Subject: Six-axis arm for our rental cells

We rent out cells that handle heavy castings and mill large moulds. We own the arms, run them in our customers' halls and pay for every repair. We now want our own floor-mounted six-axis arm, 1,000 a year.

It must carry 210 kg, with the load's centre 240 mm ahead of the tool flange and 270 mm off its axis, at a reach of 2,700 mm from the base axis to the wrist centre. It must serve the full circle without a dead sector, and turn the tool 300° each way. We need 75°/s on the first three axes, 90°/s on the next two and 160°/s at the tool, and a repeatability of ±0.1 mm.

Tools follow ISO 9409-1-160-6-M10. Our floor plates are 1,200 mm square, with eight M24 threads in pairs 142 mm apart. The pairs lie 515 mm out at 45°, 135°, 225° and 315° from the cable side, anticlockwise from above; 20 mm pins lie 515 mm out at 84° and 186°. Cable connections may stand past the plate's edge. Our cabinet gives 400 V, 22 kW in all, six servo outputs, 24 V and the stop circuit.

The halls are dusty, with coolant spray, at 5 to 40 °C, so we ask for IP65. Cells run two shifts, and the wrist should last 12,000 hours between overhauls. Torn cables at the tool end are our largest repair bill. Two fitters with a hoist should be able to exchange a motor or a crashed wrist within one shift. The arm may weigh 1,600 kg.

We aim at a cost of €30,000 an arm, without the cabinet.

**Design reasoning**

## What 210 kg does to each axis

The load weighs 210 × 9.81 = 2,060 N. From the wrist centre it sits √(470² + 270²) = 542 mm away, so A4 and A5 see 1,120 N m. A6 sees 2,060 × 0.27 = 560 N m. About A3 the lever is up to 1.64 m, or 3,400 N m. About A2, with the arm stretched out, it is 2.89 m, or 6,000 N m, and I estimate another 5,000 N m from the arm's own weight.

The reach is 350 mm of shoulder offset, a 1,250 mm link and a forearm of 1,100 mm with a 55 mm drop.

## Four layout choices

| Question | Chosen | Rejected, and why |
|---|---|---|
| Who holds the arm's weight at A2? | Two nested coil springs | Drive alone: 11,000 / (201 × 0.85) = 64 N m from the motor, against 36 for the size that A1 and A3 use. Gas spring: its pressure needs checks and refills, which the owner pays for |
| Where do the wrist motors sit? | Behind the elbow, with shafts through the forearm | In the wrist: 3 × 14 kg, 1.5 m further out, adds 620 N m at A2, and puts cables where they tear |
| How is the wrist joined? | As one unit on three splines | Built into the forearm: a crash then means stripping gears on site |
| What ends A1's travel? | A pin that pushes a trailing ring between buffers | A fixed stop: its own width keeps travel below 360° |

## Drives, with the springs helping A2

Two motor sizes and one wrist reducer size serve the cost aim. All reducers are cycloidal, and their main bearings carry the joints; A5 has a ball bearing on its far side as well.

| Axis | Needed at rest, N m | Motor × ratio × efficiency | Reducer rating |
|---|---|---|---|
| A1 | none on a level floor | 36 × 201 × 0.85 = 6,150 | 6,860 |
| A2 | about 5,600 after the springs, with the link steep (estimate) | 6,150 | 7,000 |
| A3 | 3,400, and about 900 for the wrist | 6,150 | 4,900 |
| A4, A5 | 1,120, and the head's own weight | 12 × 161 × 0.8 = 1,550 | 1,225 |
| A6 | 560 | 12 × 93 × 0.8 = 890 | 1,225 |

With the link level, the springs pull with 37.6 kN on a lever of 178 mm, or 6,700 N m. Their dead centre lies where the link stands upright. At their shortest they stay about 50 mm longer than solid. Open vents would let spray and dust in to them, so their canister is closed, with plugs in its clamp holes and sealant on both ends of its tube. The rod's stroke of 209 mm moves 0.26 l of air, under 1% of what the canister holds, so one filtered drain at the tail is enough.

A1's bearings allow 29,400 N m of tilt; I estimate 26,400 at A2's peak. Its sixteen M16 carrier screws pass 16 × 80 kN × 0.15 × 0.16 m = 30,700 N m, against a peak of 17,500.

## A wrist without wires

Three concentric shafts run through the forearm. A4's tube drives its reducer directly. A5 and A6 go on through mitre gears and belts to reducers at their joints. This costs gears and bearings, but none of the arm's cables goes beyond the forearm, so the tool can turn ±350°.

The loose gearing lies ahead of the reducers. A6 has two mitre pairs, each with 0.12 mm of backlash on a 30 mm radius, or 0.008 rad together; divided by 93 and taken over 270 mm, they move the load 0.023 mm.

Sixteen M8 hold the wrist. At 20 kN each they pass 16 × 20 kN × 0.15 × 0.115 m = 5,500 N m by friction, against A4's peak of 2,500. A dowel keeps the zero.

Warm aluminium lets go of steel bearings. A 68 mm seat loses 11 × 10⁻⁶ × 68 × 40 K = 0.03 mm, which is all its interference. The outer rings in the forearm and motor slides therefore sit between a shoulder and a circlip.

## Iron below, light alloy above

Base and column are ductile iron, where mass costs the drives little. Link arm, forearm and the wrist's housings are A356; iron would weigh 2.6 times as much there. At 1,000 a year I choose sand casting: cores give closed, ribbed shapes without large metal dies. Castings need 3 mm of stock on machined faces.

| Pieces | Material | Process |
|---|---|---|
| Base, column, balancer cheek, canister pot and cap, rod eye, spring plate | ductile iron | sand cast, machined |
| Link arm, forearm, wrist castings, motor slides, covers, connector box | aluminium A356 | sand cast, machined |
| Skirt, lids, pulley washers | steel DC01 | laser cut |
| Stop ring, harness arm, connector plate | steel S355 | laser cut |
| Canister tube; guard tube | S355; aluminium 6063-T6 | sawn |
| Pulleys, gear sleeves, wrist trunnion, neck pilot, centring plug, idlers, guide tube | steel C45 | turned, milled where needed; pulleys also broached |
| Shafts, spline sleeve, pins, piston rod | 42CrMo4; A6 input shaft 16MnCr5 | turned, keyways and splines cut; fits ground |
| Tool flange | 42CrMo4 | turned, drilled |
| Springs | spring steel | coiled, ends ground, shot-peened |
| Gaskets and cover pads | NBR, foam | cut from sheet |
| Resolver board | FR4 | etched, assembled |

Motors, reducers, mitre gears, belts, bearings, seals, buffers and plugs are bought.

## Cables through a joint that turns 370°

Two 34.5 mm conduits lie side by side in a channel in the base and roll in a loop of 120 mm radius. A rolling loop moves half as far as the column, so 370° of travel takes 185° of channel. A third conduit passes A2 and A3 close to their axes and ends at the forearm. A resolver board in the column gathers the six position signals into one data cable. A hose drains A1's oil to a plug in the foot.

## Assembly and repair

1. Place the stop ring and buffers in the base. Fit the A1 reducer under the column, lower it and screw it from below.
2. Add the A2 reducer, link arm, A2 and A1 motors, then the forearm with A3.
3. Fit the forearm's tubes, wrist motors and rear belts.
4. Build, shim and fill the wrist on the bench, and plug it on.
5. Hang the preloaded spring canister, then fit harness and connector box. With the link upright, the canister's rod must be drawn out 8 mm against about 14 kN; the puller is still to be designed. Fill the oil and zero the axes.

A crashed wrist comes off by its sixteen screws. The A4 and A5 motors come off with their slides, which also tension their belts.

## Check against the brief

- **210 kg:** to be tested. By the table the drives hold it at rest, with the least in hand on A4 and A5: 105 N m for the head's own weight, not yet worked out. But A2 and A3 rest on estimated masses, to be summed from the model before release, and the main bearings of A2 to A6 must still be proved for tilt.
- **Reach:** met, 350 + 1,250 + √(1,100² + 55²) = 2,701 mm.
- **Full circle, tool turn:** met, ±185° and ±350°. A4 and A6 have software limits only.
- **Speeds:** to be tested under full load. The motors give 84, 100 and 184°/s or more below 3,000 rpm, for moves of a second or two. Without pause at full speed, A2 and A3 give only 17 × 201 × 0.85 = 2,900 N m, and A4 and A5 1,100, less than the full load needs. The r.m.s. torque of the heaviest cycle must be worked out; if it is above what the motors give without pause at that cycle's mean speed, larger ones are needed.
- **±0.1 mm:** to be tested.
- **Tool and floor faces:** met: six M10 on 160 mm; eight 26 mm holes and two for 20 mm pins at the given places; the foot is 1,090 mm across, on a 1,200 mm plate.
- **400 V, 22 kW:** to be tested. The motors' ratings add up to 24.3 kW, so the cabinet must limit their joint draw to 22 kW. The buyer has yet to confirm this, and peaks of 54 A on three outputs and 24 A on three, and 8.1 A at 24 V.
- **IP65:** to be tested on motors, plugs, gear rooms, connector box, wiring bay and the canister with its rod wiper. Missed for the base's trough, which is open and drains. Before release it must be sealed, with filtered drains in place of its open holes, and pass the IP65 test. Still to be worked out are a ring seal of about 970 mm for the 6 mm gap between base and skirt, a machined face for it to run on, and a skirt stiff enough to press it; the model has none of these. The seal must also be tested for drag and wear. The link arm may stay open: its cables run outside, and its reducers and crank bearing are sealed themselves. The forearm's belt room may not: its motor slides need seals, which the model lacks.
- **5 to 40 °C:** to be tested.
- **12,000 h:** to be tested. The trunnion's 6305, at 2,750 N, reaches about 14,000 h at a quarter of A6's speed. The lives of gears, belts and reducers must still be calculated.
- **Torn cables:** met for the arm's own, which end in the forearm. The tool's lines still pass the wrist outside; a guide for them must be added.
- **Milling:** not shown; stiffness must be worked out for cutting forces that the buyer has yet to name.
- **Exchange in a shift:** to be tested. The A2 and A3 motors take their brakes along, so the arm needs a lock first, which isn't drawn yet.
- **1,600 kg:** not shown. The specified 1,400 kg is my sum of the groups; it must be checked against the model's volumes, and the first arm must be weighed.
- **€30,000:** not costed; quotes must be obtained before release. The shared motors and reducers, the springs and the sand castings serve it.

Other weak spots: the top of the column's A2 ring is thick and hard to feed, so the first pours need X-raying. The base's stiffness over its sunk cable channel needs a load test. Some short edges where milled faces meet cast skin are filed by hand before painting; the model draws them sharp.

design.py (build123d, millimetres) builds the pieces and their assembly, and ends with product, the parts list, where each made piece names the folder of its shop programs. Its other words: bodies: what moves as one, the first standing still; joins: how the copies of a body hold; joints: a tree, each at 0 in the pose drawn; stops: copies that meet at the end of a range; loops: pins that close a linkage; couples: gears, screws, belts and cables; followers: pushed along until they touch; springs: their two ends; cables: drawn only; order: each copy with the way it comes from, and how far; show: about six seconds of the product at work; stands: false if it is held, hung or bolted down; mounted: what a wall, door or bench holds; pushed: stays until it is moved on; yearly: how many are made in a year; spec: the ratings, loads, sizes and flows of such a product; drives: what moves each axis; tools: tool points with their payload. Part 1 of 5:

FILE: design.py
"""Six-axis arm for 210 kg at 2700 mm, with a spring counterbalance and a shaft-driven in-line wrist."""
import math
from collections import namedtuple
from contextlib import contextmanager
from types import SimpleNamespace as Sizes

from build123d import *


Screws = namedtuple("Screws", "m length count pcd")
Turned = namedtuple("Turned", "start outside inside", defaults=[()])  # steps of (diameter, up to z)
Bearing = namedtuple("Bearing", "bore outside width")
Key = namedtuple("Key", "width height length sunk")  # keys to DIN 6885 A; in the wrist drive they sit shallower, to spare the tubes' walls
Coupling = namedtuple("Coupling", "teeth mouth engaged")  # a spline, and where its socket begins ahead of the forearm
Cut = namedtuple("Cut", "kind note places size depth inner pitch", defaults=[0, 0])

# ---------------------------------------------------------------- axes
SHOULDER_OUT, SHOULDER_UP = 350, 750
LINK_LENGTH = 1250
FOREARM_DROP, FOREARM_LENGTH = 55, 1100
FLANGE_OUT = 230
POSE = {"A1": 55, "A2": -48.5, "A3": 72, "A4": -67.5, "A5": 63.5, "A6": 0}
TRAVEL = {"A1": (-185, 185), "A2": (-146, 0), "A3": (-119, 155), "A4": (-350, 350), "A5": (-125, 125), "A6": (-350, 350)}
MASTERING = {"A2": -90, "A3": 90}  # where the gauge pins drop into their notches; 0 on the other axes
SPEED = {"A1": 86, "A2": 84, "A3": 84, "A4": 100, "A5": 110, "A6": 184}
RATIO = {"A1": 201, "A2": 201, "A3": 201, "A4": 161, "A5": 161, "A6": 93}
PAYLOAD, LOAD_CENTRE = 210, (240, 270)

# ---------------------------------------------------------------- fits and standard parts
STOCK = 3  # on the machined faces of castings
LEAD_IN = 0.5
EDGE_BREAK = 0.4
PLAY, PRESS, SEAT = 0.04, 0.08, 0.01  # on a shaft's diameter: slip fit, press fit, k6 under a bearing
M7, N7, P7 = 0.012, 0.03, 0.05  # off a bore that holds a bearing or a pin
H6, F7 = 0.02, 0.04  # the mean play of a spigot or sliding ring in its H7 seat, and of a journal in its bush
PITCH = {3: 0.5, 4: 0.7, 5: 0.8, 6: 1, 8: 1.25, 10: 1.5, 12: 1.75, 16: 2, 24: 3}
CLEARANCE = {3: 3.4, 4: 4.5, 5: 5.5, 6: 6.6, 8: 9, 10: 11, 12: 13.5, 16: 17.5, 24: 26}
CAP_HEAD = {3: (5.5, 2.5), 4: (7, 3), 5: (8.5, 4), 6: (10, 5), 8: (13, 6), 10: (16, 8), 12: (18, 10), 16: (24, 14)}  # head, hexagon key
WASHERS = {8: (8.4, 16, 0, 1.6), 10: (10.5, 20, 0, 2), 16: (17, 30, 0, 3)}  # ISO 7089, 300 HV, captive on the screws that bear on aluminium
B6002, B6004, B6005, B6008 = Bearing(15, 32, 9), Bearing(20, 42, 12), Bearing(25, 47, 12), Bearing(40, 68, 15)
B61818, B61909, B61910, EYE_BEARING = Bearing(90, 115, 13), Bearing(45, 68, 12), Bearing(50, 72, 12), Bearing(50, 80, 40)
B6304, B6305, B61805, B61806 = Bearing(20, 52, 15), Bearing(25, 62, 17), Bearing(25, 37, 7), Bearing(30, 42, 7)
NEEDLE_BEARING_BORE = 15  # shaft diameter, inside the needles
NEEDLE_BEARING_OD = 21  # outside diameter, once pressed in
NEEDLE_BEARING_L = 12  # width
NEEDLE_BEARING_NEEDLE = 2  # needle diameter
NEEDLE_BEARING_N = 20  # needles
NEEDLE_BEARING_WALL = 1.0  # cup wall
HK1512 = Bearing(NEEDLE_BEARING_BORE, NEEDLE_BEARING_OD, NEEDLE_BEARING_L)
PINION_SEAL, TUBE_SEAL, SLEEVE_SEAL, A6_SEAL, CROSS_SEAL = Bearing(50, 72, 8), Bearing(30, 42, 7), Bearing(25, 37, 7), Bearing(15, 21, 3), Bearing(16, 22, 3)
BORE_CLIPS = {32: Sizes(groove=33.7, width=1.3, thick=1.2, band=3.2, lug=5.4), 47: Sizes(groove=49.5, width=1.85, thick=1.75, band=4.4, lug=6.4),
              68: Sizes(groove=71, width=2.65, thick=2.5, band=6.1, lug=7.8), 72: Sizes(groove=75, width=2.65, thick=2.5, band=6.4, lug=7.8)}  # DIN 472
CLIP_DEPTH = 8  # the bearings of the A4 tube and of the motor slides lie so deep in their seats, each behind a circlip
SNAP_RING = Sizes(groove=43.2, width=1.6, thick=1.5, band=2.3, gap=8)  # SB 42, without lugs, behind the thin bearing in the A4 input shaft
CAP_THICK = 7  # end cap seals
SMALL_KEY, LARGE_KEY = Key(5, 5, 16, 2.5), Key(8, 7, 20, 3)
BUFFER, SMALL_BUFFER = Sizes(d=50, height=60, m=10, stud=12), Sizes(d=20, height=22, m=6, stud=10)  # the first takes A3's 0.65 kJ in 30 mm, with 40 kN at the end
SHOULDER_BUFFER = Sizes(d=80, height=100, m=16, stud=20, z=180, degrees=9)  # takes A2's 2.5 kJ in 48 mm, with 100 kN at the end
BASE_BUFFER = Sizes(d=80, height=120, m=16, stud=20)  # takes A1's 3.9 kJ in 65 mm, with 110 kN at the end
PORT = Sizes(m=12, pitch=1.5, pad=28, depth=12, engaged=9)  # oil plugs and zeroing cartridges
GAUGE = Sizes(head=10, rise=4, shank=5, sunk=8, notch=1.5, gap=2, pin=4, way=6, short=32, long=47, lug=25, stud_seat=16, seat=24)  # notched stud on one link, cartridge with its pin on the other, both on spot faces
NIPPLE = Sizes(barb=9, length=26, hose=14)  # of the A1 drain
LIFTING = (16, 28)  # threads for swivel hoist rings of 1.5 t each
CONDUIT = 54.5  # corrugated tube, nominal size 48
CLAMP = Sizes(bore=CONDUIT + 0.4, outside=64, width=20, height=41, m=8, stud=13)
FITTING = Sizes(side=84, flange=8, collar=66, length=40, throat=48, screws=(64, 64))  # anchors the conduit on the forearm
LIP = Sizes(out=5, thick=3, barb=1.5)  # of grommets
BUNDLE, MAIN_CABLE, WRIST_CABLE, RESOLVER_CABLE, DATA_CABLE, EARTH_WIRE = 16, 14, 10, 6, 8, 7
PLUG = Sizes(thread=23, pitch=1, socket=10, d=28, height=34, outlet=22, tail=20, reach=42)  # M23 angled motor plug
LARGE_PLUG = Sizes(thread=40, pitch=1.5, socket=12, d=46, height=52, outlet=33, tail=32, reach=62)  # M40

# ---------------------------------------------------------------- motors and reducers
# Motor flanges are IEC 60072 FF215 and FF165. Reducers have the diameter and rating of their class, not one maker's lengths and screw rings
MAIN_MOTOR = Sizes(side=205, length=280, notch=65, corner=121, plate=18, spigot=180, shaft=32, reach=58, bore=172, screws=Screws(12, 35, 4, 215), key=Key(10, 8, 40, 5),
                   sockets=((95, PLUG), (165, LARGE_PLUG)), centre=(12, 28))  # centre: the thread in the shaft's end, DIN 332
WRIST_MOTOR = Sizes(side=160, length=260, notch=49.5, corner=100, plate=14, spigot=130, shaft=24, reach=40, bore=130, screws=Screws(10, 30, 4, 165), key=Key(8, 7, 25, 4),
                    sockets=((45, PLUG), (115, PLUG)), centre=(8, 19))
MOTOR_SPIGOT = 4
# spigot: length behind the flange's face; thick, front, face: ends of flange, case and carrier ahead of it
# Carrier screws, at 80 kN (M16) or 38 kN (M10) and a friction of 0.15, pass 30,700, 25,900, 18,200 and 3180 N m
SIZE_BASE = Sizes(flange=485, body=420, output=365, spigot=60, thick=35, front=100, face=110, web=40, hub=50, sun=36, case=Screws(12, 55, 24, 455), carrier=Screws(16, 55, 16, 320), grip=30, washer=0, pilot=0)
SIZE_700 = Sizes(flange=395, body=330, output=290, spigot=60, thick=35, front=100, face=110, web=40, hub=50, sun=36, case=Screws(12, 55, 16, 365), carrier=Screws(16, 60, 18, 240), grip=30, washer=3, pilot=0)
SIZE_500 = Sizes(flange=325, body=268, output=232, spigot=50, thick=30, front=80, face=88, web=38, hub=50, sun=36, case=Screws(12, 55, 16, 298), carrier=Screws(16, 60, 16, 190), grip=30, washer=3, pilot=0)
SIZE_125 = Sizes(flange=208, body=172, output=152, spigot=22, thick=18, front=36, face=42, web=23, hub=52, sun=52, case=Screws(8, 35, 12, 191), carrier=Screws(10, 40, 9, 124), grip=20, washer=2, pilot=80)
DOWEL = Sizes(d=10, length=24, slot=13)  # between the A4 carrier's screws; the pilot centres the fork, so the dowel only clocks it, in a radial slot
HUB_GAP, TIP_GAP = 1.5, 3  # round an input gear and ahead of it, to the carrier
DRAW_BOLTS, DRAW_BOLT_IN = {"A1": 110, "A2": 110, "A3": 180}, 22  # through the pinions into the motor shafts
DRAW_BOLT_SEAL = (12.7, 18, 0, 1.5)  # bonded seal under their heads: it keeps the oil out of the pinions' bores
REGISTER, PILOT_DEPTH, POCKET_GAP = 5, 6, 2
A1_FACE, A2_FACE, A3_FACE, A4_FACE, A5_FACE, A6_FACE = 341, 164, 120, 673, -72, 166  # where each reducer's flange bears
MOTOR_BACK, ELBOW_MOTOR_BACK = 92, 190  # motor flange behind that face; its screws end short of the oil

# ---------------------------------------------------------------- base
BASE = Sizes(foot=545, step=137, drum=490, lip=486, height=352, wall=9, skin=7, pedestal=204, ribs=8, beam=(350, 36), hub_flange=(186, 244), clear=8)
GUIDE = Sizes(inside=404, wall=5, top=255, floor=76, flat=400)  # the harness loop's channel, and the wall between it and the A1 stop
# Two conduits of nominal size 29 roll side by side, bent to 3.5 diameters. Of the 232 degrees that both runs span, the travel takes 185, the buffers 11 and the upper run's sag 27.
LOOP = Sizes(conduit=34.5, apart=35, out=444.5, bend=120, runs=232, clamps=26)
TWIN_CLAMP = Sizes(outside=42, width=20, foot=(14, 50, 3), screws=[(0, -18), (0, 18)])
ANCHOR = Sizes(pockets=(45, 135, 225, 315), width=222, floor=50, out=515, apart=142, m=24, pins=(186, 84), pin_width=90, pin=20)
BOX = Sizes(face=552, middle=125, width=560, height=148, depth=145, wall=6, floor=10, plate=6)
PLATE_GASKET = Sizes(width=18, thick=2, fitted=1.6)
ENTRY = Sizes(at=(-116, 40), size=(176, 28), pitch=18)  # the strip that seals the cables where they leave the box
BOX_SCREWS = [(x, y) for x in (-240, 240) for y in (-55, 55)]
PLATE_SCREWS = [(x, y) for x in range(-270, 271, 108) for y in (-64, 64)]
MOTOR_SOCKET = Sizes(x=-210, hood=(66, 96, 92), flange=(76, 126, 5), insert=(46, 84, 14), screws=(56, 112))
DATA_SOCKET = Sizes(x=-110, d=26, length=80, flange=44, screws=(32, 32))
EARTH_STUD = 60
DOG = Sizes(bore=396, outside=486, width=94, thick=25, z=214, play=0.6, buffers=358, splay=19, pin=70, pin_out=280, gusset=190)  # trailing ring of the A1 stop
STOP_PIN = Turned(-90, [(DOG.pin + PRESS, A1_FACE - DOG.z - 2)])  # 140 kN in an overrun bend it to 480 MPa, and the dog's finger to 250
OVERRUN = 1  # degrees from the end of travel to a buffer
DOG_SWING = round(TRAVEL["A1"][1] + OVERRUN - 180 + math.degrees(math.asin((DOG.pin + DOG.width) / 2 / DOG.pin_out)), 1)

# ---------------------------------------------------------------- column
BARREL_RADIUS, BARREL_AHEAD = 260, 28
COLUMN = Sizes(ring=390, under=360, deck=448, wall=10, boss=205, hub=245, well=417, barrel=BARREL_RADIUS, ahead=BARREL_AHEAD, mouth=280, far=115, far_wall=16, barrel_end=160, ribs=6)
# y, barrel's radius, its lead on A2, foot of the front edge, then the top edge from the barrel to the rear block
CHEEK_ROWS = [(-70, BARREL_RADIUS, BARREL_AHEAD, -372, [(-110, 945), (120, 840), (415, 724)]),
              (-190, 190, 20, -325, [(-120, 878), (120, 797), (415, 717)]),
              (-305, 92, 6, -235, [(-130, 806), (120, 764), (415, 708)])]
CHEEK_PLAN = [(-660, -130), (30, -296), (430, -243)]
FAR_WALL = [(-340, 440), (-340, 900), (-190, 985), (-130, 975), (114, 829), (346, 720), (400, 712), (420, 440)]
REAR_BLOCK = Sizes(front=(325, 342), rear=(492, 438), top=718, near=-282, radius=44)
PLATFORM = Sizes(outline=[(70, 370), (235, 640), (520, 640), (565, 590), (565, 160), (485, 120), (300, 120)], top=404)
TORSION_BOX = Sizes(end=571, slope=(410, 480), wall=8, webs=(310, 450), core_holes=[(300, 500), (390, 290)], core_hole=90)  # carries the outer trunnion's twist to the column
HARNESS_ARM = Sizes(angle=112, root=275, clamp=580, width=50, thick=6, screws=(295, 355))
GAUGE_LUG = Sizes(angle=126, out=328, width=84, y=(105, 158), top=1010.5)
STOP_BLOCK = Sizes(foot=(-128, -12), side=[(224, 600), (224, 520), (205, 446)], pocket=[(-106, 456), (-38, 456), (-54, 508), (-106, 516)], web=150)  # carries both A2 buffers
SKIRT = Sizes(outside=1000, inside=730, thick=2, screws=Screws(6, 12, 6, 756), way=(425, -25))
HARNESS_WAY, A3_WAY = 64, Sizes(d=48, at=(78, -152, -107), apart=16, lean=(-0.65, 0.25, -1))
BAY = Sizes(y=-58, z=530, half=157, wall=5, flange=(348, 304, 10), profile=[(138, 0), (-6, 104), (-136, 85), (-140, 0)], screws=(332, 220), window=(40, 140, -110, 20),
            ways=[(75 + 12 * (k % 3), -70 + 24 * (k // 3)) for k in range(7)])
COVER_SEAT = Sizes(d=12, depth=1.5)  # spot faces under the wiring cover's screws
GASKET = Sizes(outside=(320, 296), inside=(304, 272), thick=8, rebate=5.4)  # squeezed by a third, on a face as cast
BOARD = Sizes(length=160, width=110, thick=1.6, holes=(150, 100), at=(-60, -50), standoff=12, sockets=[(x, y) for y in (-41, 41) for x in (-46, 0, 46)], data=(69, 0))

# ---------------------------------------------------------------- counterbalance
PIVOT_OUT, PIVOT_DIP, CRANK, BALANCER_Y = 696.4, 7.5, 184.7, 390
CRANK_ANGLE = 90 + PIVOT_DIP  # dead centre with the link arm upright
CAN = Sizes(d=305, wall=4, rear=-250, band=(-62, 30), band_d=315, front=372, cap=18, boss=190.5, boss_d=64, sunk=4, pot_wall=6)
TIE = Sizes(m=12, out=163, ear=28, angles=(75, 195, 315), sunk=22, length=385)
TRUNNION = Sizes(d=40, sunk=40, boss=90, gap=0.5)
BUSH_SEAT = 44
TRUNNION_BUSH = Turned(-24, [(BUSH_SEAT + P7, 0), (53, 2)], [(TRUNNION.d + 0.04, 2)])  # ISO 3547, as it closes in an H7 seat
TRUNNION_PIN = Turned(-TRUNNION.sunk, [(TRUNNION.d + PRESS, 0), (TRUNNION.d - F7, 26)])
CRANK_PIN = Turned(338, [(EYE_BEARING.bore + SEAT, 484)])
ROD = Sizes(d=40, chrome=0.025, length=579, m=24, eye_end=32, plate_end=58, relief=(19, 7))
ROD_BUSH, WIPER = Turned(-40, [(BUSH_SEAT + P7, 0)], [(ROD.d + 0.08, 0)]), Bearing(ROD.d, 50, 5)
GUIDE_TUBE = Sizes(d=56, bore=42, start=72, end=386, boss=80)  # its two bushes carry rod, plate and springs at 0.6 MPa
EYE = Sizes(d=108, shank=110, neck=46, slot=46)  # off the robot, the shank rests on the cap and holds the springs
SPRING_PLATE = Sizes(d=272, hub=30, rim=15, boss=104, recess=64)  # cupped round the rod's nut
SPRING_SEAT = SPRING_PLATE.rim - ROD.plate_end  # from the rod's shoulder
# Springs of ground 51CrV4 bar, hot-wound, tempered and shot-peened, with ground ends: 540 and 570 MPa of shear at their shortest, where they are 50 longer than solid.
OUTER_SPRING, INNER_SPRING = Sizes(d=268, wire=30, coils=8.5, free=710, inset=0), Sizes(d=194, wire=22, coils=11, free=675, inset=12)
SPIGOTS = [(spring.d - 2 * spring.wire - 2, spring.inset + INNER_SPRING.inset) for spring in (OUTER_SPRING, INNER_SPRING)]  # diameter and height of the steps that centre them on plate and cap
CHEEK = Sizes(thick=40, web=16, foot=(250, 510), lug=(385, 440, 715), screws=(275, 345, 415, 485))

# ---------------------------------------------------------------- link arm: x from A2 to A3, z along the axes
LINK_WALL = 14
# x, half width at the shoulders and at the back, then z of ridge, shoulders and back
LINK_ROWS = [(40, 215, 150, 178, 188, 325), (250, 204, 138, 172, 190, 408), (430, 184, 146, 156, 188, 408), (700, 174, 150, 150, 186, 380), (980, 172, 146, 152, 184, 330), (1215, 170, 138, 165, 180, 258)]
SHOULDER_HUB = [(0, 170), (235, 170), (235, 222), (188, 302), (165, 335), (0, 335)]
ELBOW_HUB = [(0, 135), (182, 135), (182, 200), (188, 210), (188, 238), (172, 268), (0, 268)]
EAR_ROWS = [(-24, 141, 235, 262, 478), (32, 126, 246, 262, 482), (135, 88, 204, 270, 480), (270, 24, 150, 290, 456), (500, 24, 124, 310, 388)]  # x, y from and to, z from and to
CRANK_BOSS = 116
SHOULDER_LUG = Sizes(places=[(51, 318, 1), (-112, 278, -1)], heels=[(338, 80), (288, 70)], root=115, z=(170, 208))  # angle, radius and the side that strikes
ELBOW_LUG = Sizes(width=40, outline=[(174, 150), (208, 200), (208, 244), (174, 244)])
ELBOW_STOP = Sizes(out=245, rib=(218, 267, 130, 195), ends=[(-20, 140), (28, 148)])  # a rib about A3: the angle of each end, and the height of its buffer
SHOULDER_LID, ELBOW_LID, FORK_LID = Sizes(d=274, z=330), Sizes(d=308, z=263), Sizes(d=156, z=-158)
LID_THICK, LID_SCREWS = 2, Screws(6, 12, 3, 60)
LINK_WINDOWS, LINK_WINDOW = (520, 940), (190, 64)
HARNESS_Y = -40

# ---------------------------------------------------------------- forearm: x from A3 to the wrist, z along A3
FOREARM = Sizes(rear=-245, front=540, wall=10, end_wall=22, boss=344, recess=226, inner=50, bulkhead=-104, web=30, pilot=100, guard_boss=(84, 42),
                free_rim=(25, 255))  # start and span of the arc on which the reducer's boss stands clear of the skin
FOREARM_ROWS = [(-248, -317, 207, 98, 22), (-120, -277, 190, 108, 55), (0, -245, 169, 116, 85), (150, -217, 140, 122, 108), (320, -200, 108, 126, 121), (543, -179, 69, 124, 123)]  # x, y from and to, half width, corner
BRACKET = Sizes(edges=(-33, 33), top=171, plate=[(-30, -20), (46, -20), (70, 34), (70, 140), (-66, 140), (-66, 24), (-30, 14)])  # a wedge between the A3 buffers, and the plate beside it
BRACKET_RIB = Sizes(x=(232, 266), outline=[(80, -74), (172, -12), (172, 70), (125, 112), (70, 119), (0, 119), (0, 0)])  # straddles the arm under the wedge
RIB_CLAMP = Sizes(d=8.5, y=161, seats=(-10, 68), width=18)  # a clamp hole through the rib, between two flat seats that are cast in
MOTOR_PITCH = 172
# The A4 and A5 motors sit on slides, which go in to let the belt on, are levered out to tension it, and are clamped
SLIDE = Sizes(thick=18, inner=84, outer=85, half=98, corner=20, nose=88, hollow=74, lip=3, way=104, travel=3, pad=80, screws=[(x, y) for x in (-40, 40) for y in (-88, 88)], m=8, length=35)
GUARD = Sizes(d=54, wall=2, start=-84)  # keeps the cables off the A4 tube
GROMMET = Sizes(window=(-203, -142, -246, -142), corner=14, z=(89, 107), ways=[(-174, -230 + 14.5 * k, 97) for k in range(6)], lean=(-1, 0, 0.9))
# The wrist comes off as one unit by these screws. At 20 kN each, or 146 MPa under their washers, they pass 5500 N m; a dowel keeps A4's zero.
HOUSING = Sizes(d=248, length=160, wall=19, floor=20, ring=34, recess=209, nose=228, slope=20, spigot=6, hub=(96, 84), screws=Screws(8, 160, 16, 230), grip=142, pocket=18, dowel=90)
SPLINE = Sizes(module=0.7, pressure=25, shift=-0.1, tip=1.35, root=-2.7, minor=-1, major=1.7, play=0.04, neck=12, spare=2, relief=5)
COUPLINGS = {"A4": Coupling(62, 8, 15), "A5": Coupling(34, 35, 18), "A6": Coupling(19, 147, 21)}
SPLINE_SLEEVE = Sizes(d=21, length=43, bonded=18, way=23)

# ---------------------------------------------------------------- wrist: origin at its centre, z along A5
FORK = Sizes(half=92, deck=100, under=84, outer=-162, throat=-182, tail=-345, neck=220, collar=(200, 178, 12), wall=13, tip=100, access=22, seat=139, nose=-168, ledge=(-318, -280))  # ledge: under the cover's rear corners, to lever it off
FORK_SIDE = [(0, 103), (0, 84), (-118, 84), (-182, 42), (-182, -70), (-144, -111), (0, -111), (0, -162), (-150, -162), (-275, -88), (-330, -20), (-345, 60), (-345, 103)]
BELT_COVER = Sizes(height=82, wall=5, edge=15, corner=44, screws=[(x, y) for x in (25, -190, -280) for y in (-66, 66)], boss=17, pocket=11, seat=70)
PAD = Sizes(size=(40, 72, 15), places=(-34, -103, -172, -241))  # plain glued blocks
TILT = Sizes(drum=232, rim=-109, shoulder=18, waist=176, top=80, barrel=222, nose=205, recess=212)
TILT_CONE = [(79, 96), (103, 138), (TILT.barrel / 2, 158), (TILT.barrel / 2, TILT.nose + STOCK)]
TILT_FACETS = [(55, 78), (103, 35), (94, -18), (56, -66)]  # half of the faceted web that blends drum and barrel
# The mitre pairs run at 9 m/s, so they are ground spiral sets in oil; the shim behind each gear sets the backlash
MITRE = Sizes(module=3, teeth=20, spiral=35, face=10, front=26, back=47, hub=40, backlash=0.12, shim=0.5, entry=9, leads={"right": 360, "left": -290})
A5_APEX, A6_APEX = -303, -226  # mitre pairs in the neck
BELT = Sizes(pitch=8, width=20, back=1.5, land=0.69, depth=3.25, tooth=2.55, root=0.8, face=22, flange=2)  # ISO 13050 H8M
H8M_GROOVES = {22: Sizes(depth=3.29, root=2.68, flank=11.3, tip=0.87), 28: Sizes(depth=3.6, root=2.63, flank=7, tip=1.02)}  # ISO 13050, from so many teeth on
A5_TEETH, A6_TEETH, REAR_TEETH = 22, 28, 32
WASHER_SCREW, SET_SCREW = (5, 12), Sizes(m=6, length=8)
ROLLER = Bearing(25, 62, 20.6)
IDLER = Sizes(throw=5, collar=32, flats=27, head=6, slot=15, sunk=0.5, end_play=0.4, post=24, m=8, screws={"A6": 55, "A5": 80})  # a roller, between its post and the collar of an eccentric, tensions each wrist belt
CIRCLIP = Sizes(groove=23.9, width=1.3, land=2.2, thick=1.2, outside=30)  # DIN 471 for 25, behind the tubes' pulleys
SHAFT_BUSH = Sizes(groove=13.8, wall=1.5, length=15, end_play=0.4, places=(330, 690))  # slit rings, 0.2 free in the A5 tube; on them the A6 shaft whirls only at five times its speed
NOSE_WASHER, BONDED_SEAL = (6.4, 18, 0, 1.6), (8.7, 14, 0, 1)
A6_BELT, A5_BELT = 118, 146  # foot of the pulleys' teeth above the wrist centre
A4_REAR_BELT, A5_REAR_BELT = 103, 69  # the same ahead of the motor flanges
SLEEVE = Sizes(d=66, flange=98, flats=70, top=108, screws=[(x, y) for x in (-18, 18) for y in (-38, 38)])
TRUNNION_SCREWS, TRUNNION_HEADS, TRUNNION_TOP = Screws(6, 35, 6, 79), 102, 110
PILOT = Sizes(flange=104, sunk=12, air=0.5, register=70, nose=58, land=5, screws=Screws(5, 16, 4, 92), counterbore=(9.5, 6))  # screwed to the fork, and clear of the carrier's faces
CENTRING = Sizes(flange=102, thick=5.5, boss=70, nose=44, shoulder=28, end_play=0.5, tapped=13)  # the plug under the A5 reducer is screwed to the fork; its shoulder stops the cross shaft's sliding bearing
TOOL = Sizes(rim=200, skirt=216, recess=100, depth=8, screws=Screws(10, 25, 6, 160), dowel=10, grip=11, pocket=18, bore=40)  # ISO 9409-1-160-6-M10


# ================================================================ frames
def frame(origin, z, x=None):
    return Plane(origin, x_dir=x, z_dir=z).location


def up(z, x=0, y=0):
    return Pos(x, y, z)


def down(z, x=0, y=0):
    return Pos(x, y, z) * Rot(180, 0, 0)


def spin(angle):
    return Rot(0, 0, angle)


def polar(radius, angle):
    return radius * math.cos(math.radians(angle)), radius * math.sin(math.radians(angle))


def ring(at, screws):
    """Places on a pitch circle, set evenly to both sides of x."""
    return [at * Pos(*polar(screws.pcd / 2, (k + 0.5) * 360 / screws.count)) for k in range(screws.count)]


def spots(at, points):
    return [at * Pos(*point) for point in points]


def corners(at, size):
    return spots(at, [(i * size[0] / 2, j * size[1] / 2) for i in (-1, 1) for j in (-1, 1)])


def point(at, *xyz):
    return (at * Pos(*xyz)).position


def way(at, *xyz):
    return point(at, *(xyz or (0, 0, 1))) - at.position


X, Y, Z = Vector(1, 0, 0), Vector(0, 1, 0), Vector(0, 0, 1)
HERE = Location()
ON_BASE = spin(POSE["A1"])
SHOULDER = frame((-SHOULDER_OUT, 0, SHOULDER_UP), Y, -X)
ON_LINK = SHOULDER * spin(-POSE["A2"])
ELBOW = Pos(LINK_LENGTH, 0, 0)
ON_FOREARM = ON_LINK * ELBOW * spin(-POSE["A3"])
ON_FORK = ON_FOREARM * Pos(FOREARM_LENGTH, -FOREARM_DROP, 0) * Rot(POSE["A4"], 0, 0)
ON_TILT = ON_FORK * spin(POSE["A5"])
A4_LINE = frame((0, -FOREARM_DROP, 0), X, Y)  # in the forearm
AHEAD = frame((0, 0, 0), X, Z)  # along A4 in the fork, along A6 in the tilting housing
A1_SEAT, A2_SEAT, A3_SEAT = down(A1_FACE), SHOULDER * up(A2_FACE), up(A3_FACE)
A4_SEAT, A5_SEAT, A6_SEAT = A4_LINE * up(A4_FACE), down(A5_FACE), AHEAD * up(A6_FACE)
PEDESTAL_TOP = A1_FACE - SIZE_BASE.face
FORK_ROOT = A4_FACE + SIZE_125.face - FOREARM_LENGTH
FORK_INNER = A5_FACE - SIZE_125.face

PIVOT = SHOULDER * Pos(*polar(PIVOT_OUT, 180 + PIVOT_DIP), BALANCER_Y)
CRANK_AT = Pos(*polar(CRANK, CRANK_ANGLE))  # in the link arm
ROD_LINE = point(ON_LINK * CRANK_AT, 0, 0, BALANCER_Y) - PIVOT.position
ON_CAN = frame(PIVOT.position, ROD_LINE, Y)
PLATE_FACE = ROD_LINE.length - EYE.shank - ROD.length
SPRING_LENGTH = CAN.front - CAN.cap - PLATE_FACE - SPRING_SEAT
TRUNNION_SPAN = CAN.boss + TRUNNION_BUSH.outside[-1][1] + TRUNNION.gap


# ================================================================ features
CUT = Mode.SUBTRACT
STANDING = (Align.CENTER, Align.CENTER, Align.MIN)


def disc(d, z0, z1, at=HERE, mode=Mode.ADD):
    """A round boss or hole from z0 to z1, at one place or at several."""
    with Locations(*[place * up(min(z0, z1)) for place in (at if isinstance(at, list) else [at])]):
        Cylinder(d / 2, abs(z1 - z0), align=STANDING, mode=mode)


def outline(points, radius=0, at=HERE):
    with BuildSketch(Plane(at)) as sketch:
        area = sum(a[0] * b[1] - a[1] * b[0] for a, b in zip(points, [*points[1:], points[0]]))
        Polygon(*(points if area > 0 else points[::-1]), align=None)
        if radius:
            fillet(sketch.vertices(), radius)
    return sketch.sketch


def prism(points, z0, z1, at=HERE, radius=0, mode=Mode.ADD):
    extrude(outline(points, radius, at * up(z0)), z1 - z0, dir=way(at), mode=mode)


def oblong(x0, x1, y0, y1):
    return [(x0, y0), (x1, y0), (x1, y1), (x0, y1)]


def centred(width, height):
    return oblong(-width / 2, width / 2, -height / 2, height / 2)


def spun(points, at=HERE, radius=0, mode=Mode.ADD):
    """Revolves a section of (radius, z) points, with its corners off the axis rounded."""
    with BuildSketch(Plane(at * Plane.XZ.location)) as section:
        add(outline(points))
        if radius:
            fillet([v for v in section.vertices() if v.X > 0], radius)
    revolve(section.sketch, Axis(at.position, way(at)), mode=mode)


def contour(start, steps, side):
    """The (radius, z) points of a stepped outside (side 1) or bore (side -1), with a lead-in at each edge."""
    points = []
    for k, (d, end) in enumerate(steps):
        edge = [not 0 <= n < len(steps) or side * (d - steps[n][0]) > 4 * LEAD_IN for n in (k - 1, k + 1)]
        points += [(d / 2 - side * LEAD_IN, start), (d / 2, start + LEAD_IN)] if edge[0] else [(d / 2, start)]
        points += [(d / 2, end - LEAD_IN), (d / 2 - side * LEAD_IN, end)] if edge[1] else [(d / 2, end)]
        start = end
    return points


def turned(shape):
    inside = contour(shape.start, shape.inside, -1) or [(0, shape.start), (0, shape.outside[-1][1])]
    spun(contour(shape.start, shape.outside, 1) + inside[::-1])


# Machined features. Each place lies on the finished face, with z pointing out of the metal.
def faced(note, places, d, inner=0, height=STOCK):
    return Cut("face", note, places, d, height, inner)


def flat(note, places, size, height=STOCK):
    return Cut("flat", note, places, size, height)


def bored(note, places, d, depth, inner=0):
    """A seat whose floor is machined down to the diameter inner."""
    return Cut("bore", note, places, d, depth, inner)


def drilled(note, places, d, depth, pointed=False):
    return Cut("drill", note, places, d, depth, 0.3 * d * pointed)


def sunk(note, places, d, depth):
    return Cut("counterbore", note, places, d, depth)


def tapped(note, places, m, depth, pitch=None):
    return Cut("tap", note, places, m, depth, pitch=pitch or PITCH[m])


def ports(note, places, depth=PORT.depth):
    return tapped(note, places, PORT.m, depth, PORT.pitch)


def spot_faced(note, places, d):
    return sunk(note, [place * up(STOCK) for place in places], d, STOCK)


def notch_holes(notch):
    return [spot_faced("gauge notch's seat", [notch], GAUGE.stud_seat), Cut("ream", "gauge notch H7", [notch], GAUGE.shank, GAUGE.sunk + 1)]


def gauge_seat(notch, reach, lean=0):
    """Where a cartridge sits so that its pin points at that notch."""
    return notch * up(GAUGE.rise) * Rot(0, lean, 0) * up(GAUGE.gap + reach)


def gauge_holes(seat, depth):
    return [spot_faced("cartridge's seat", [seat], GAUGE.seat), drilled("gauge pin's way", [seat], GAUGE.way, depth), ports("zeroing cartridge", [seat])]


def gauge_stock(notches=(), seats=()):
    """What is cast on, to be spot-faced."""
    for places, d in ((notches, GAUGE.stud_seat), (seats, GAUGE.seat)):
        for place in places:
            disc(d - 3, -2, STOCK - 1, place)


def clip_groove(at, bore, depth):
    """For a circlip over a bearing whose face lies so deep."""
    return Cut("groove", "circlip groove", [at], BORE_CLIPS[bore].groove, depth, bore, BORE_CLIPS[bore].width)


def lead_in(note, places, d):
    return Cut("chamfer", note, places, d, 8 * LEAD_IN)


def earth_point(place):
    return tapped("earth screw", [place], LID_SCREWS.m, LID_SCREWS.length + 1)


def back_faced(note, places, d, depth, bore):
    """The face at the far end of a bore, cut through that bore."""
    return Cut("back", note, places, d, depth, bore)


def clamp_holes(places, depth):
    """For the screws that hold a casting on the machine's plate."""
    return drilled("clamp holes", places, CLEARANCE[6], depth)


def keyway(places, key):
    return Cut("keyway", "keyway", places, (key.length, key.width), key.sunk)


def slotted(note, places, size, depth):
    return Cut("keyway", note, places, size, depth)


def pilot_hole(tap):
    return drilled(tap.note, tap.places, round(tap.size - tap.pitch, 1), tap.depth + 2 * tap.pitch, pointed=True)


def is_cored(cut):
    return cut.kind == "bore" and cut.size >= 40


def cored(cuts):
    """The large bores as they are cast, with their stock."""
    cores = []
    for cut in filter(is_cored, cuts):
        with BuildPart() as core:
            disc(round(cut.size, 1) - 2 * STOCK, (cut.inner < cut.size) * STOCK - cut.depth, STOCK + 1)
        cores += [place * core.part for place in cut.places]
    add(cores, mode=CUT)


def cutter(cut):
    """What one feature takes away."""
    with BuildPart() as tool:
        if cut.kind == "face":
            spun(oblong(cut.inner / 2, cut.size / 2, 0, cut.depth + 0.5))
        elif cut.kind == "flat":
            prism(centred(*cut.size), 0, cut.depth + 0.5, radius=10)
        elif cut.kind == "bore":
            r = cut.size / 2
            spun([(0, -cut.depth), (r, -cut.depth), (r, -LEAD_IN), (r + LEAD_IN, 0), (r + LEAD_IN, 0.3), (0, 0.3)])
        elif cut.kind == "back":
            disc(cut.size, -cut.depth - STOCK - 0.5, -cut.depth)
        elif cut.kind == "groove":
            disc(cut.size, -cut.depth, cut.pitch - cut.depth)
        elif cut.kind == "chamfer":
            spun([(cut.size / 2 - LEAD_IN, -2 * LEAD_IN), (cut.size / 2 + LEAD_IN + 0.3, 0.3), (cut.size / 2 - LEAD_IN, 0.3)])
        elif cut.kind == "keyway":
            with BuildSketch():
                SlotOverall(*cut.size)
            extrude(amount=cut.depth, both=True)
        elif cut.kind == "ream":
            add(cutter(drilled(cut.note, cut.places, cut.size, cut.depth, pointed=True)))
        elif cut.kind == "tap":
            disc(cut.size, -cut.depth, 0.3)
            add(cutter(pilot_hole(cut)))
        else:
            spun([(0, -cut.depth - cut.inner), (cut.size / 2, -cut.depth), (cut.size / 2, 0.3), (0, 0.3)])
    return tool.part


def machined(cuts):
    tools = [(cutter(cut), cut.places) for cut in cuts]
    if tools:
        add([place * tool for tool, places in tools for place in places], mode=CUT)


def finished(blank, cuts):
    with BuildPart() as piece:
        add(blank)
        machined(cuts)
    return piece.part


def outline_edges(plate, side):
    """Round a flat piece's top (side 1) or underside (side -1)."""
    return plate.faces().sort_by(Axis.Z)[::side][-1].outer_wire().edges()


def edges_broken(blank):
    with BuildPart() as plate:
        add(blank)
        chamfer(outline_edges(plate, 1) + outline_edges(plate, -1), EDGE_BREAK)
    return plate.part


def case_seat(at, size, face):
    """Face, pocket and screw ring for a reducer's case."""
    return [faced("reducer face", [at], face, size.body - 4 * STOCK),
            bored("reducer pocket H7", [at], size.body, size.spigot + POCKET_GAP, size.body),
            tapped("reducer screws", ring(at, size.case), size.case.m, size.case.length - size.thick + 3)]


def carrier_seat(at, size):
    """Register, screw ring and head face for a reducer's carrier; at is the reducer's own frame."""
    heads, screws = at * up(size.face + size.grip), size.carrier
    return [faced("register rim", [at * down(size.face - REGISTER)], size.output + 24, size.output - 4 * STOCK),
            bored("carrier register H7", [at * down(size.face - REGISTER)], size.output, REGISTER, screws.pcd - 60),
            sunk("screw heads", ring(heads * up(STOCK), screws), (WASHERS[screws.m][1] if size.washer else CAP_HEAD[screws.m][0]) + 2, STOCK),
            drilled("carrier screws", ring(heads, screws), CLEARANCE[screws.m], size.grip + 1)]


def motor_seat(at, motor, spare=3):
    return [bored("motor spigot H7", [at], motor.spigot, MOTOR_SPIGOT + 1, 50),
            tapped("motor screws", ring(at, motor.screws), motor.screws.m, motor.screws.length - motor.plate + spare)]


def seal_seat(at, steady=None):
    """A steady bearing lies behind the seal, in a tighter seat between a shoulder and a circlip."""
    seats, depth = [bored("seal seat H7", [at], PINION_SEAL.outside, PINION_SEAL.width, 50)], PINION_SEAL.width
    if steady:
        face = depth + BORE_CLIPS[steady.outside].thick
        depth = face + steady.width
        seats += [bored("steady bearing N7", [at], steady.outside - N7, depth, 50), clip_groove(at, steady.outside, face)]
    return [*seats, bored("pinion way", [at * up(-depth)], 64, (33 if steady else 29) - depth, 64)]


# ================================================================ base
def buffer_seat(buffer, at, angle, radius, z, facing):
    """Where a buffer stands so that its tip lies at that angle about the joint; facing: 1 toward larger angles."""
    return at * spin(angle) * frame((radius, -facing * buffer.height, z), Y * facing, X)


BOX_AT = frame((BOX.face, 0, BOX.middle), X, Y)
DOG_AT = spin(180) * up(DOG.z)
DOG_BUFFERS = [DOG_AT * spin(side * (DOG_SWING + DOG.splay)) * frame((DOG.buffers, side * BASE_BUFFER.height / 2, DOG.thick / 2), -Y * side, X) for side in (-1, 1)]
BASE_EARTH = spin(10) * frame((BASE.drum + 13, 0, BOX.middle + ENTRY.at[1]), X)
BASE_CLAMP = spin(LOOP.clamps) * up(GUIDE.floor, LOOP.out - 3.5)
BASE_NOTCH = spin(77) * up(BASE.height - 6, 515)
DRAIN_AT, DRAIN_BOSS = spin(67.5) * frame((BASE.foot + 1, 0, 50), X), 26  # the A1 oil runs out here, through a hose from the reducer's lowest point
ANCHOR_HOLES = [spin(a) * down(0, ANCHOR.out, side * ANCHOR.apart / 2) for a in ANCHOR.pockets for side in (-1, 1)]
PIN_HOLES = [spin(a) * down(0, ANCHOR.out) for a in ANCHOR.pins]
BASE_CLAMPING = clamp_holes(ring(spin(-10) * up(GUIDE.floor), Screws(6, 0, BASE.ribs, 2 * LOOP.out)), BASE.skin + 1)  # afterwards they drain the base
BASE_CUTS = [
    faced("foot", [down(0)], 2 * BASE.foot + 4, 2 * BASE.drum - 30),
    *carrier_seat(A1_SEAT, SIZE_BASE),
    faced("stop dog seat", [DOG_AT], DOG.bore + 44, DOG.bore - DOG.play, PEDESTAL_TOP + REGISTER - DOG.z),
    drilled("anchor holes", ANCHOR_HOLES, CLEARANCE[ANCHOR.m], ANCHOR.floor + 1),
    lead_in("anchor holes", ANCHOR_HOLES, CLEARANCE[ANCHOR.m]),
    bored("locating pin holes H7", PIN_HOLES, ANCHOR.pin, ANCHOR.floor + 0.5),
    tapped("buffers", DOG_BUFFERS, BASE_BUFFER.m, BASE_BUFFER.stud + 3),
    earth_point(BASE_EARTH),
    tapped("loop clamp", spots(BASE_CLAMP, TWIN_CLAMP.screws), *LID_SCREWS[:2]),
    drilled("neck drains", [down(BOX.middle - BOX.height / 2, BOX.face - 22, y) for y in (-205, 205)], 9, BASE.wall + 1),
    tapped("connector box", spots(BOX_AT, BOX_SCREWS), 8, 18),
    ports("oil drain", [DRAIN_AT], DRAIN_BOSS + 3),
    *notch_holes(BASE_NOTCH)]

def base_casting():
    b, top, under = BASE, PEDESTAL_TOP + REGISTER + STOCK, PEDESTAL_TOP - SIZE_BASE.grip - STOCK
    deck, hub, sunken = b.step - b.wall, b.pedestal + 6, GUIDE.floor - b.skin
    with BuildPart() as neck:
        prism(centred(BOX.width, BOX.height), -170, 0, BOX_AT, 10)
        prism(centred(BOX.width - 2 * b.wall, BOX.height - 2 * b.wall), -170, 0, BOX_AT, 6, CUT)
        disc(28, -40, 0, spots(BOX_AT, BOX_SCREWS))
        spun([(0, 0), (b.foot - 6, 0), (b.foot - 6, b.step - 4), (b.drum - 5, b.step - 4), (b.drum - 5, b.height), (0, b.height)], mode=CUT)
    pockets = [(a, ANCHOR.width) for a in ANCHOR.pockets] + [(a, ANCHOR.pin_width) for a in ANCHOR.pins]
    with BuildPart() as feet:
        for angle, width in pockets:
            prism(oblong(b.drum - b.wall, b.foot, -width / 2 - b.wall, width / 2 + b.wall), -STOCK, b.step - 2, spin(angle))
        disc(2 * b.foot - 12, -STOCK, b.step, mode=Mode.INTERSECT)
    with BuildPart() as base:
        spun([(b.foot, -STOCK - 6), (b.foot - 2, b.step), (b.drum, b.step), (b.lip, b.height), (b.lip - b.skin + 1, b.height), (b.drum - b.skin, b.step),
              (hub + b.wall, b.step), (b.pedestal, top - STOCK), (0, top - STOCK), (0, under + STOCK), (b.pedestal - 10, under + STOCK), (hub - 2, deck),
              (b.foot - b.skin - 3, deck), (b.foot - b.skin - 1, -STOCK - 6)], radius=2.8)
        split(bisect_by=Plane.XY.offset(-STOCK))
        disc(SIZE_BASE.output + 20, under + 10, top)
        disc(SIZE_BASE.carrier.pcd + 38, under, under + 10)
        disc(SIZE_BASE.carrier.pcd - 40, under, top, mode=CUT)
        spun(oblong(hub, hub + b.wall, b.clear + 2, deck + 2))  # the pedestal goes on down as a flanged hub that ties the ribs
        spun(oblong(*b.hub_flange, b.clear, b.clear + b.wall), radius=3)
        disc(2 * NIPPLE.hose, hub - b.foot - 5, hub - b.foot + b.wall + 5, DRAIN_AT, CUT)
        for k in range(b.ribs):
            prism(oblong(hub + 4, b.foot - 6, b.clear + 4, deck + 2), -5, 5, spin(k * 360 / b.ribs) * Plane.XZ.location)
        for angle in ANCHOR.pockets:  # beams carry the anchors' load under the channel
            start, half = b.beam[0], b.beam[1] / 2
            prism([(start - 70, -4), (start, -half), (b.drum - 5, -half), (b.drum - 5, half), (start, half), (start - 70, 4)], b.clear + 4, GUIDE.floor - 1, spin(angle))
        spun(oblong(GUIDE.inside - 2, b.drum, sunken, deck + 4), radius=3)
        spun(oblong(GUIDE.inside, GUIDE.inside + GUIDE.wall + 1, deck + 2, GUIDE.top))
        prism(oblong(GUIDE.flat - b.skin, GUIDE.flat + 1, -98, 98), sunken, GUIDE.top, spin(LOOP.clamps))
        prism(centred(PORT.pad - 8, TWIN_CLAMP.foot[1] + 6), -20, -1, BASE_CLAMP, 8)
        add(feet.part)
        with BuildPart(mode=CUT):  # the channel, widened for the loop's clamp
            inner, outer = GUIDE.inside + GUIDE.wall, b.drum - b.skin
            spun([(inner, GUIDE.floor), (outer, GUIDE.floor), (outer, b.step), (inner + 5, GUIDE.top + 5), (inner - 3, GUIDE.top + 1), (inner, GUIDE.top - 8)])
            prism(oblong(GUIDE.flat, inner + 5, -90, 90), GUIDE.floor, GUIDE.top, spin(LOOP.clamps))
        prism(oblong(GUIDE.inside - 5, GUIDE.inside + 10, -10, 10), b.step, b.step + 20, spin(180), mode=CUT)  # drains the inner trough
        for angle, width in pockets:
            prism(oblong(b.drum + 1, b.foot + 20, -width / 2, width / 2), ANCHOR.floor, b.step + 10, spin(angle), 4, CUT)
        add(neck.part)
        prism(oblong(-200, 40, b.step - BOX.middle + 4, BOX.height / 2 - b.wall - 1), -130, -20, BOX_AT, 8, CUT)  # harness window
        for side, seat in zip((-1, 1), DOG_BUFFERS):  # buffer lugs, each standing on the deck across a gusseted web from rib to rib
            web = [(-143, 85), (-143, deck + 3), (-84, DOG.gusset), (-84, GUIDE.top), (-50, GUIDE.top), (143, deck + 3), (143, 85)]
            prism([(side * y, z) for y, z in web], DOG.buffers - 16, DOG.buffers - 2, spin(180 + side * 67.5) * Plane.YZ.location)
            half, upward = BASE_BUFFER.d / 2 + 1, round(way(seat, 0, 1, 0).Z)
            prism(oblong(-half, half, upward * (deck + 0.5 - seat.position.Z), upward * half), -26, 0, seat, 8)
        disc(PORT.pad, -17, 0, BASE_EARTH)
        disc(PORT.pad, -DRAIN_BOSS, 0, DRAIN_AT)
        prism(oblong(-35, 12, -12, 12), -20, 0, BASE_NOTCH, 3)
        gauge_stock([BASE_NOTCH])
        cored(BASE_CUTS)
    return base.part


def make_base_frame():
    return finished(base_casting(), [BASE_CLAMPING, *BASE_CUTS])


BOX_DRAIN = frame((0, -BOX.height / 2 + BOX.wall - PORT.engaged, BOX.depth / 2), -Y)
BOX_CUTS = [flat("joint face", [down(0)], (BOX.width + 10, BOX.height + 10)),
            flat("entry strip's window", [down(BOX.floor + 1, *ENTRY.at)], ENTRY.size, BOX.floor + 1),
            flat("plate face", [up(BOX.depth)], (BOX.width + 10, BOX.height + 10)),
            drilled("base screws", spots(down(0), BOX_SCREWS), CLEARANCE[8], BOX.floor + STOCK),
            spot_faced("bonded seals' seats", spots(up(BOX.floor), BOX_SCREWS), BONDED_SEAL[1] + 6),
            tapped("plate screws", spots(up(BOX.depth), PLATE_SCREWS), 6, 17),
            ports("breather drain", [BOX_DRAIN])]


def connector_box_casting():
    with BuildPart() as box:
        prism(centred(BOX.width, BOX.height), -STOCK, BOX.depth + STOCK, radius=10)
        prism(centred(BOX.width - 2 * BOX.wall, BOX.height - 2 * BOX.wall), BOX.floor, BOX.depth + STOCK, radius=5, mode=CUT)
        disc(17, BOX.floor, BOX.depth + STOCK, spots(HERE, PLATE_SCREWS))
        disc(BONDED_SEAL[1] + 3, BOX.floor, BOX.floor + STOCK - 1, spots(HERE, BOX_SCREWS))
        disc(PORT.pad, BOX.wall / 2 - PORT.engaged, 0, BOX_DRAIN)
        prism(centred(*[side - 2 * STOCK for side in ENTRY.size]), -STOCK, BOX.floor, Pos(*ENTRY.at), 7, CUT)
    return box.part


def make_connector_box():
    return finished(connector_box_casting(), BOX_CUTS)


CONNECTOR_PLATE_CUTS = [tapped("connectors", [p for s in (MOTOR_SOCKET, DATA_SOCKET) for p in corners(up(BOX.plate, s.x), s.screws)], 5, BOX.plate + 2),
                        tapped("earth screw", [up(BOX.plate, EARTH_STUD)], 6, BOX.plate + 2)]


def connector_plate_blank():
    with BuildPart() as plate:
        prism(centred(BOX.width, BOX.height), 0, BOX.plate, radius=10)
        prism(centred(MOTOR_SOCKET.insert[0] + 1, MOTOR_SOCKET.insert[1] + 1), 0, BOX.plate, Pos(MOTOR_SOCKET.x, 0), 3, CUT)
        disc(DATA_SOCKET.d + 1, 0, BOX.plate, Pos(DATA_SOCKET.x, 0), CUT)
        disc(CLEARANCE[6], 0, BOX.plate, spots(HERE, PLATE_SCREWS), CUT)
        machined(CONNECTOR_PLATE_CUTS)
    return plate.part


def make_connector_plate():
    return edges_broken(connector_plate_blank())


def make_plate_gasket():
    g = PLATE_GASKET
    with BuildPart() as gasket:
        prism(centred(BOX.width, BOX.height), 0, g.thick, radius=10)
        prism(centred(BOX.width - 2 * g.width, BOX.height - 2 * g.width), 0, g.thick, radius=5, mode=CUT)
        disc(CLEARANCE[6], 0, g.thick, spots(HERE, PLATE_SCREWS), CUT)
    return gasket.part


def make_stop_dog():
    """The finger's head is splayed, so that it meets each buffer squarely."""
    tip = point(spin(DOG.splay), DOG.buffers + BASE_BUFFER.d / 2 - 2, -BASE_BUFFER.height / 2, 0)
    finger = [(0, DOG.width / 2), (tip.X - (tip.Y - DOG.width / 2) / math.tan(math.radians(DOG.splay)), DOG.width / 2), (tip.X, tip.Y)]
    with BuildPart() as dog:
        with BuildSketch() as shape:
            Circle(DOG.outside / 2)
            Polygon(*[(x, -y) for x, y in finger], *finger[::-1], align=None)
            fillet([v for v in shape.vertices() if abs(v.Y) > 1 and not DOG.pin_out < v.X < DOG.buffers], 8)
            Circle(DOG.bore / 2, mode=CUT)
        extrude(amount=DOG.thick)
    return dog.part


# ================================================================ column
SIDE = Plane.XZ.location  # side outlines are (x, z); this frame's z is -y
A1_MOTOR, A2_MOTOR = A1_SEAT * down(-MOTOR_BACK), A2_SEAT * down(-MOTOR_BACK)
BARREL = SHOULDER * Pos(COLUMN.ahead, 0)
BARREL_WAY = BARREL * frame((*polar(COLUMN.barrel, 215), -62), (*polar(1, 215), 0))
BLOCK_LEAN = Vector(REAR_BLOCK.top - COLUMN.under, 0, REAR_BLOCK.rear[0] - REAR_BLOCK.rear[1])
BAY_AT = frame((REAR_BLOCK.rear[0] - (BAY.z - COLUMN.under) * BLOCK_LEAN.Z / BLOCK_LEAN.X, BAY.y, BAY.z), BLOCK_LEAN, Y)
BOARD_AT = BAY_AT * Pos(*BOARD.at)
STOP_PIN_AT = down(A1_FACE, DOG.pin_out)
CHEEK_Y = BALANCER_Y + TRUNNION_SPAN + CHEEK.thick / 2
CHEEK_SCREWS = [down(PLATFORM.top - 25, x, CHEEK_Y) for x in CHEEK.screws]
A1_PORTS = [up(COLUMN.deck + 2, 140), up(COLUMN.deck + 2, 60, -128)]  # filler and vent
A2_PORTS = [A2_MOTOR * spin(angle) * Pos(150, 0) * Rot(0, -7, 0) for angle in (72, 252)]  # drain at the gear room's foot and filler at its top, both aimed through the mouth
LINK_NOTCH = spin(40) * down(SHOULDER_LUG.z[0] + 1, 285)
A1_GAUGE, A2_GAUGE = gauge_seat(BASE_NOTCH, GAUGE.short), gauge_seat(SHOULDER * spin(-MASTERING["A2"]) * LINK_NOTCH, GAUGE.long)
COLUMN_CLAMP = up(COLUMN.deck + 4, -68, 296) * spin(42)
LOOP_CLAMP = spin(LOOP.clamps) * down(COLUMN.under - SKIRT.thick, LOOP.out - 8.5)
LOOP_SCREWS = spots(LOOP_CLAMP * up(-SKIRT.thick), TWIN_CLAMP.screws)
ARM_AT = spin(HARNESS_ARM.angle) * up(COLUMN.deck)
ARM_SCREWS = [(x, 0) for x in HARNESS_ARM.screws]
ARM_CLAMP = up(HARNESS_ARM.thick, HARNESS_ARM.clamp) * spin(-50)
COLUMN_LIFTING = [*[BARREL * spin(angle) * frame((COLUMN.barrel + 8, 0, 128), X) for angle in (45, 57)], up(REAR_BLOCK.top + 1, 408, -225)]
A2_BUFFERS = [buffer_seat(SHOULDER_BUFFER, SHOULDER, angle - end + side * OVERRUN, out, SHOULDER_BUFFER.z, -side) for end, (angle, out, side) in zip(TRAVEL["A2"], SHOULDER_LUG.places)]
COLUMN_EARTH = up(COLUMN.deck, 45, 200)
COLUMN_CLAMPING = [clamp_holes(spots(up(PLATFORM.top - 2), [(520, 520), (520, 370), (520, 220)]) + spots(up(COLUMN.deck), [polar(355, a) for a in (88, 102, 135, 258, 280)]), COLUMN.wall + 1),
                   clamp_holes(spots(SIDE * up(1 - COLUMN.far), [(x, 872 - 0.6 * x) for x in range(-105, 106, 30)]), COLUMN.far_wall + 2)]
COLUMN_CUTS = [
    *case_seat(A1_SEAT, SIZE_BASE, 2 * COLUMN.hub + 6),
    faced("stop pin boss", [STOP_PIN_AT], DOG.pin + 52),
    bored("stop pin H7", [STOP_PIN_AT], DOG.pin, -STOP_PIN.start),
    tapped("skirt screws", ring(down(COLUMN.under), SKIRT.screws), SKIRT.screws.m, 12),
    faced("cheek screw heads", CHEEK_SCREWS, 32),
    drilled("cheek screws", CHEEK_SCREWS, CLEARANCE[16], 29),
    *seal_seat(A1_SEAT * up(-SIZE_BASE.spigot - POCKET_GAP)),
    flat("A1 motor face", [A1_MOTOR], (194, 194)),
    *motor_seat(A1_MOTOR, MAIN_MOTOR),
    flat("cheek pad", [up(PLATFORM.top, sum(CHEEK.foot) / 2, CHEEK_Y)], (290, 60)),
    *case_seat(A2_SEAT, SIZE_700, 2 * COLUMN.boss + 6),
    *seal_seat(A2_SEAT * up(-SIZE_700.spigot - POCKET_GAP)),
    faced("trunnion boss", [PIVOT * up(-TRUNNION_SPAN)], TRUNNION.boss + 6),
    bored("trunnion pin H7", [PIVOT * up(-TRUNNION_SPAN)], TRUNNION.d, TRUNNION.sunk),
    faced("A2 motor face", [A2_MOTOR], 252, 160),
    *motor_seat(A2_MOTOR, MAIN_MOTOR),
    drilled("oil ways", A1_PORTS + A2_PORTS, 8, 50),
    ports("oil plugs", A1_PORTS + A2_PORTS),
    *gauge_holes(A1_GAUGE, GAUGE.short),
    *gauge_holes(A2_GAUGE, GAUGE.long),
    tapped("hoist rings", COLUMN_LIFTING, *LIFTING),
    lead_in("hoist rings", COLUMN_LIFTING, LIFTING[0]),
    tapped("buffers", A2_BUFFERS, SHOULDER_BUFFER.m, SHOULDER_BUFFER.stud + 3),
    tapped("harness clamps and arm", [COLUMN_CLAMP, *spots(ARM_AT, ARM_SCREWS)], CLAMP.m, CLAMP.stud + 2),
    tapped("loop clamp", LOOP_SCREWS, *LID_SCREWS[:2]),
    earth_point(COLUMN_EARTH),
    tapped("wiring cover", corners(BAY_AT, BAY.screws), 6, 16),
    tapped("board standoffs", corners(BOARD_AT, BOARD.holes), 3, 7)]


def cheek_section(y, radius, lead, foot, top, wall):
    """The column's side outline at y: round the barrel, down to the deck, back to the rear block."""
    on_barrel = lambda angle: Vector(-SHOULDER_OUT - lead, SHOULDER_UP) + Vector(*polar(radius - wall, angle))
    floor, edge = COLUMN.deck - (0 if wall else 4), [(x, z - wall) for x, z in top]
    with BuildSketch(Plane(SIDE * up(-y))) as section:
        with BuildLine():
            ThreePointArc(on_barrel(78), on_barrel(150), on_barrel(222))
            Polyline(on_barrel(222), (foot + 1.4 * wall, floor), (edge[-1][0], floor), edge[-1])
            Spline(*edge[::-1], on_barrel(78), tangents=[(-1, 0.15), polar(1, 168)])
        make_face()
    return section.sketch


def cheek_plan(wall):
    with BuildSketch(Plane.XY.offset(COLUMN.under)) as plan:
        with BuildLine():
            bow = ThreePointArc(*[(x, y + wall) for x, y in CHEEK_PLAN])
            back = COLUMN.far + (0 if wall else COLUMN.far_wall / 2)
            Polyline(bow @ 1, (CHEEK_PLAN[-1][0], back), (CHEEK_PLAN[0][0], back), bow @ 0)
        make_face()
    return plan.sketch


def column_body(wall):
    with BuildPart() as body:
        loft([cheek_section(*row, wall * k) for row, k in zip(CHEEK_ROWS, (1.1, 1.3, 1.6))])
        extrude(cheek_section(*CHEEK_ROWS[0], wall * 1.1), 300, dir=Y)
        extrude(cheek_plan(wall), 700, dir=Z, mode=Mode.INTERSECT)
    return body.part


def rear_block(wall):
    b, foot = REAR_BLOCK, COLUMN.under - (1 if wall else 0)
    with BuildSketch(Plane(SIDE * up(-b.near - wall))) as section:
        Polygon((b.front[0] + wall, foot), (b.rear[0] - wall, foot), (b.rear[1] - wall, b.top - wall), (b.front[1] + wall, b.top - wall), align=None)
        crown = section.vertices().group_by(Axis.Y)[-1].sort_by(Axis.X)
        fillet(crown[0], 1.4 * b.radius - wall)
        fillet(section.vertices().group_by(Axis.Y)[-1].sort_by(Axis.X)[-1], 0.6 * b.radius - wall)
    return section.sketch


def torsion_box(wall):
    """The platform is a closed box as deep as the column's ring; its roof drops where the canister's tail swings down."""
    b, (knee, tail) = TORSION_BOX, TORSION_BOX.slope
    floor, roof = COLUMN.under + wall, COLUMN.deck - wall
    with BuildPart() as box:
        with BuildSketch(Plane.XY.offset(floor)):
            offset(outline(PLATFORM.outline, 30), -wall) if wall else add(outline(PLATFORM.outline, 30))
        extrude(amount=roof - floor)
        prism([(0, floor), (tail - wall, floor), (tail - wall, PLATFORM.top - wall / 2), (knee - wall / 3, roof), (0, roof)], wall - b.end, -COLUMN.far - COLUMN.far_wall - wall / 4, SIDE, mode=Mode.INTERSECT)
        disc(2 * (COLUMN.ring - b.wall + wall), floor, roof, mode=CUT)
    return box.part
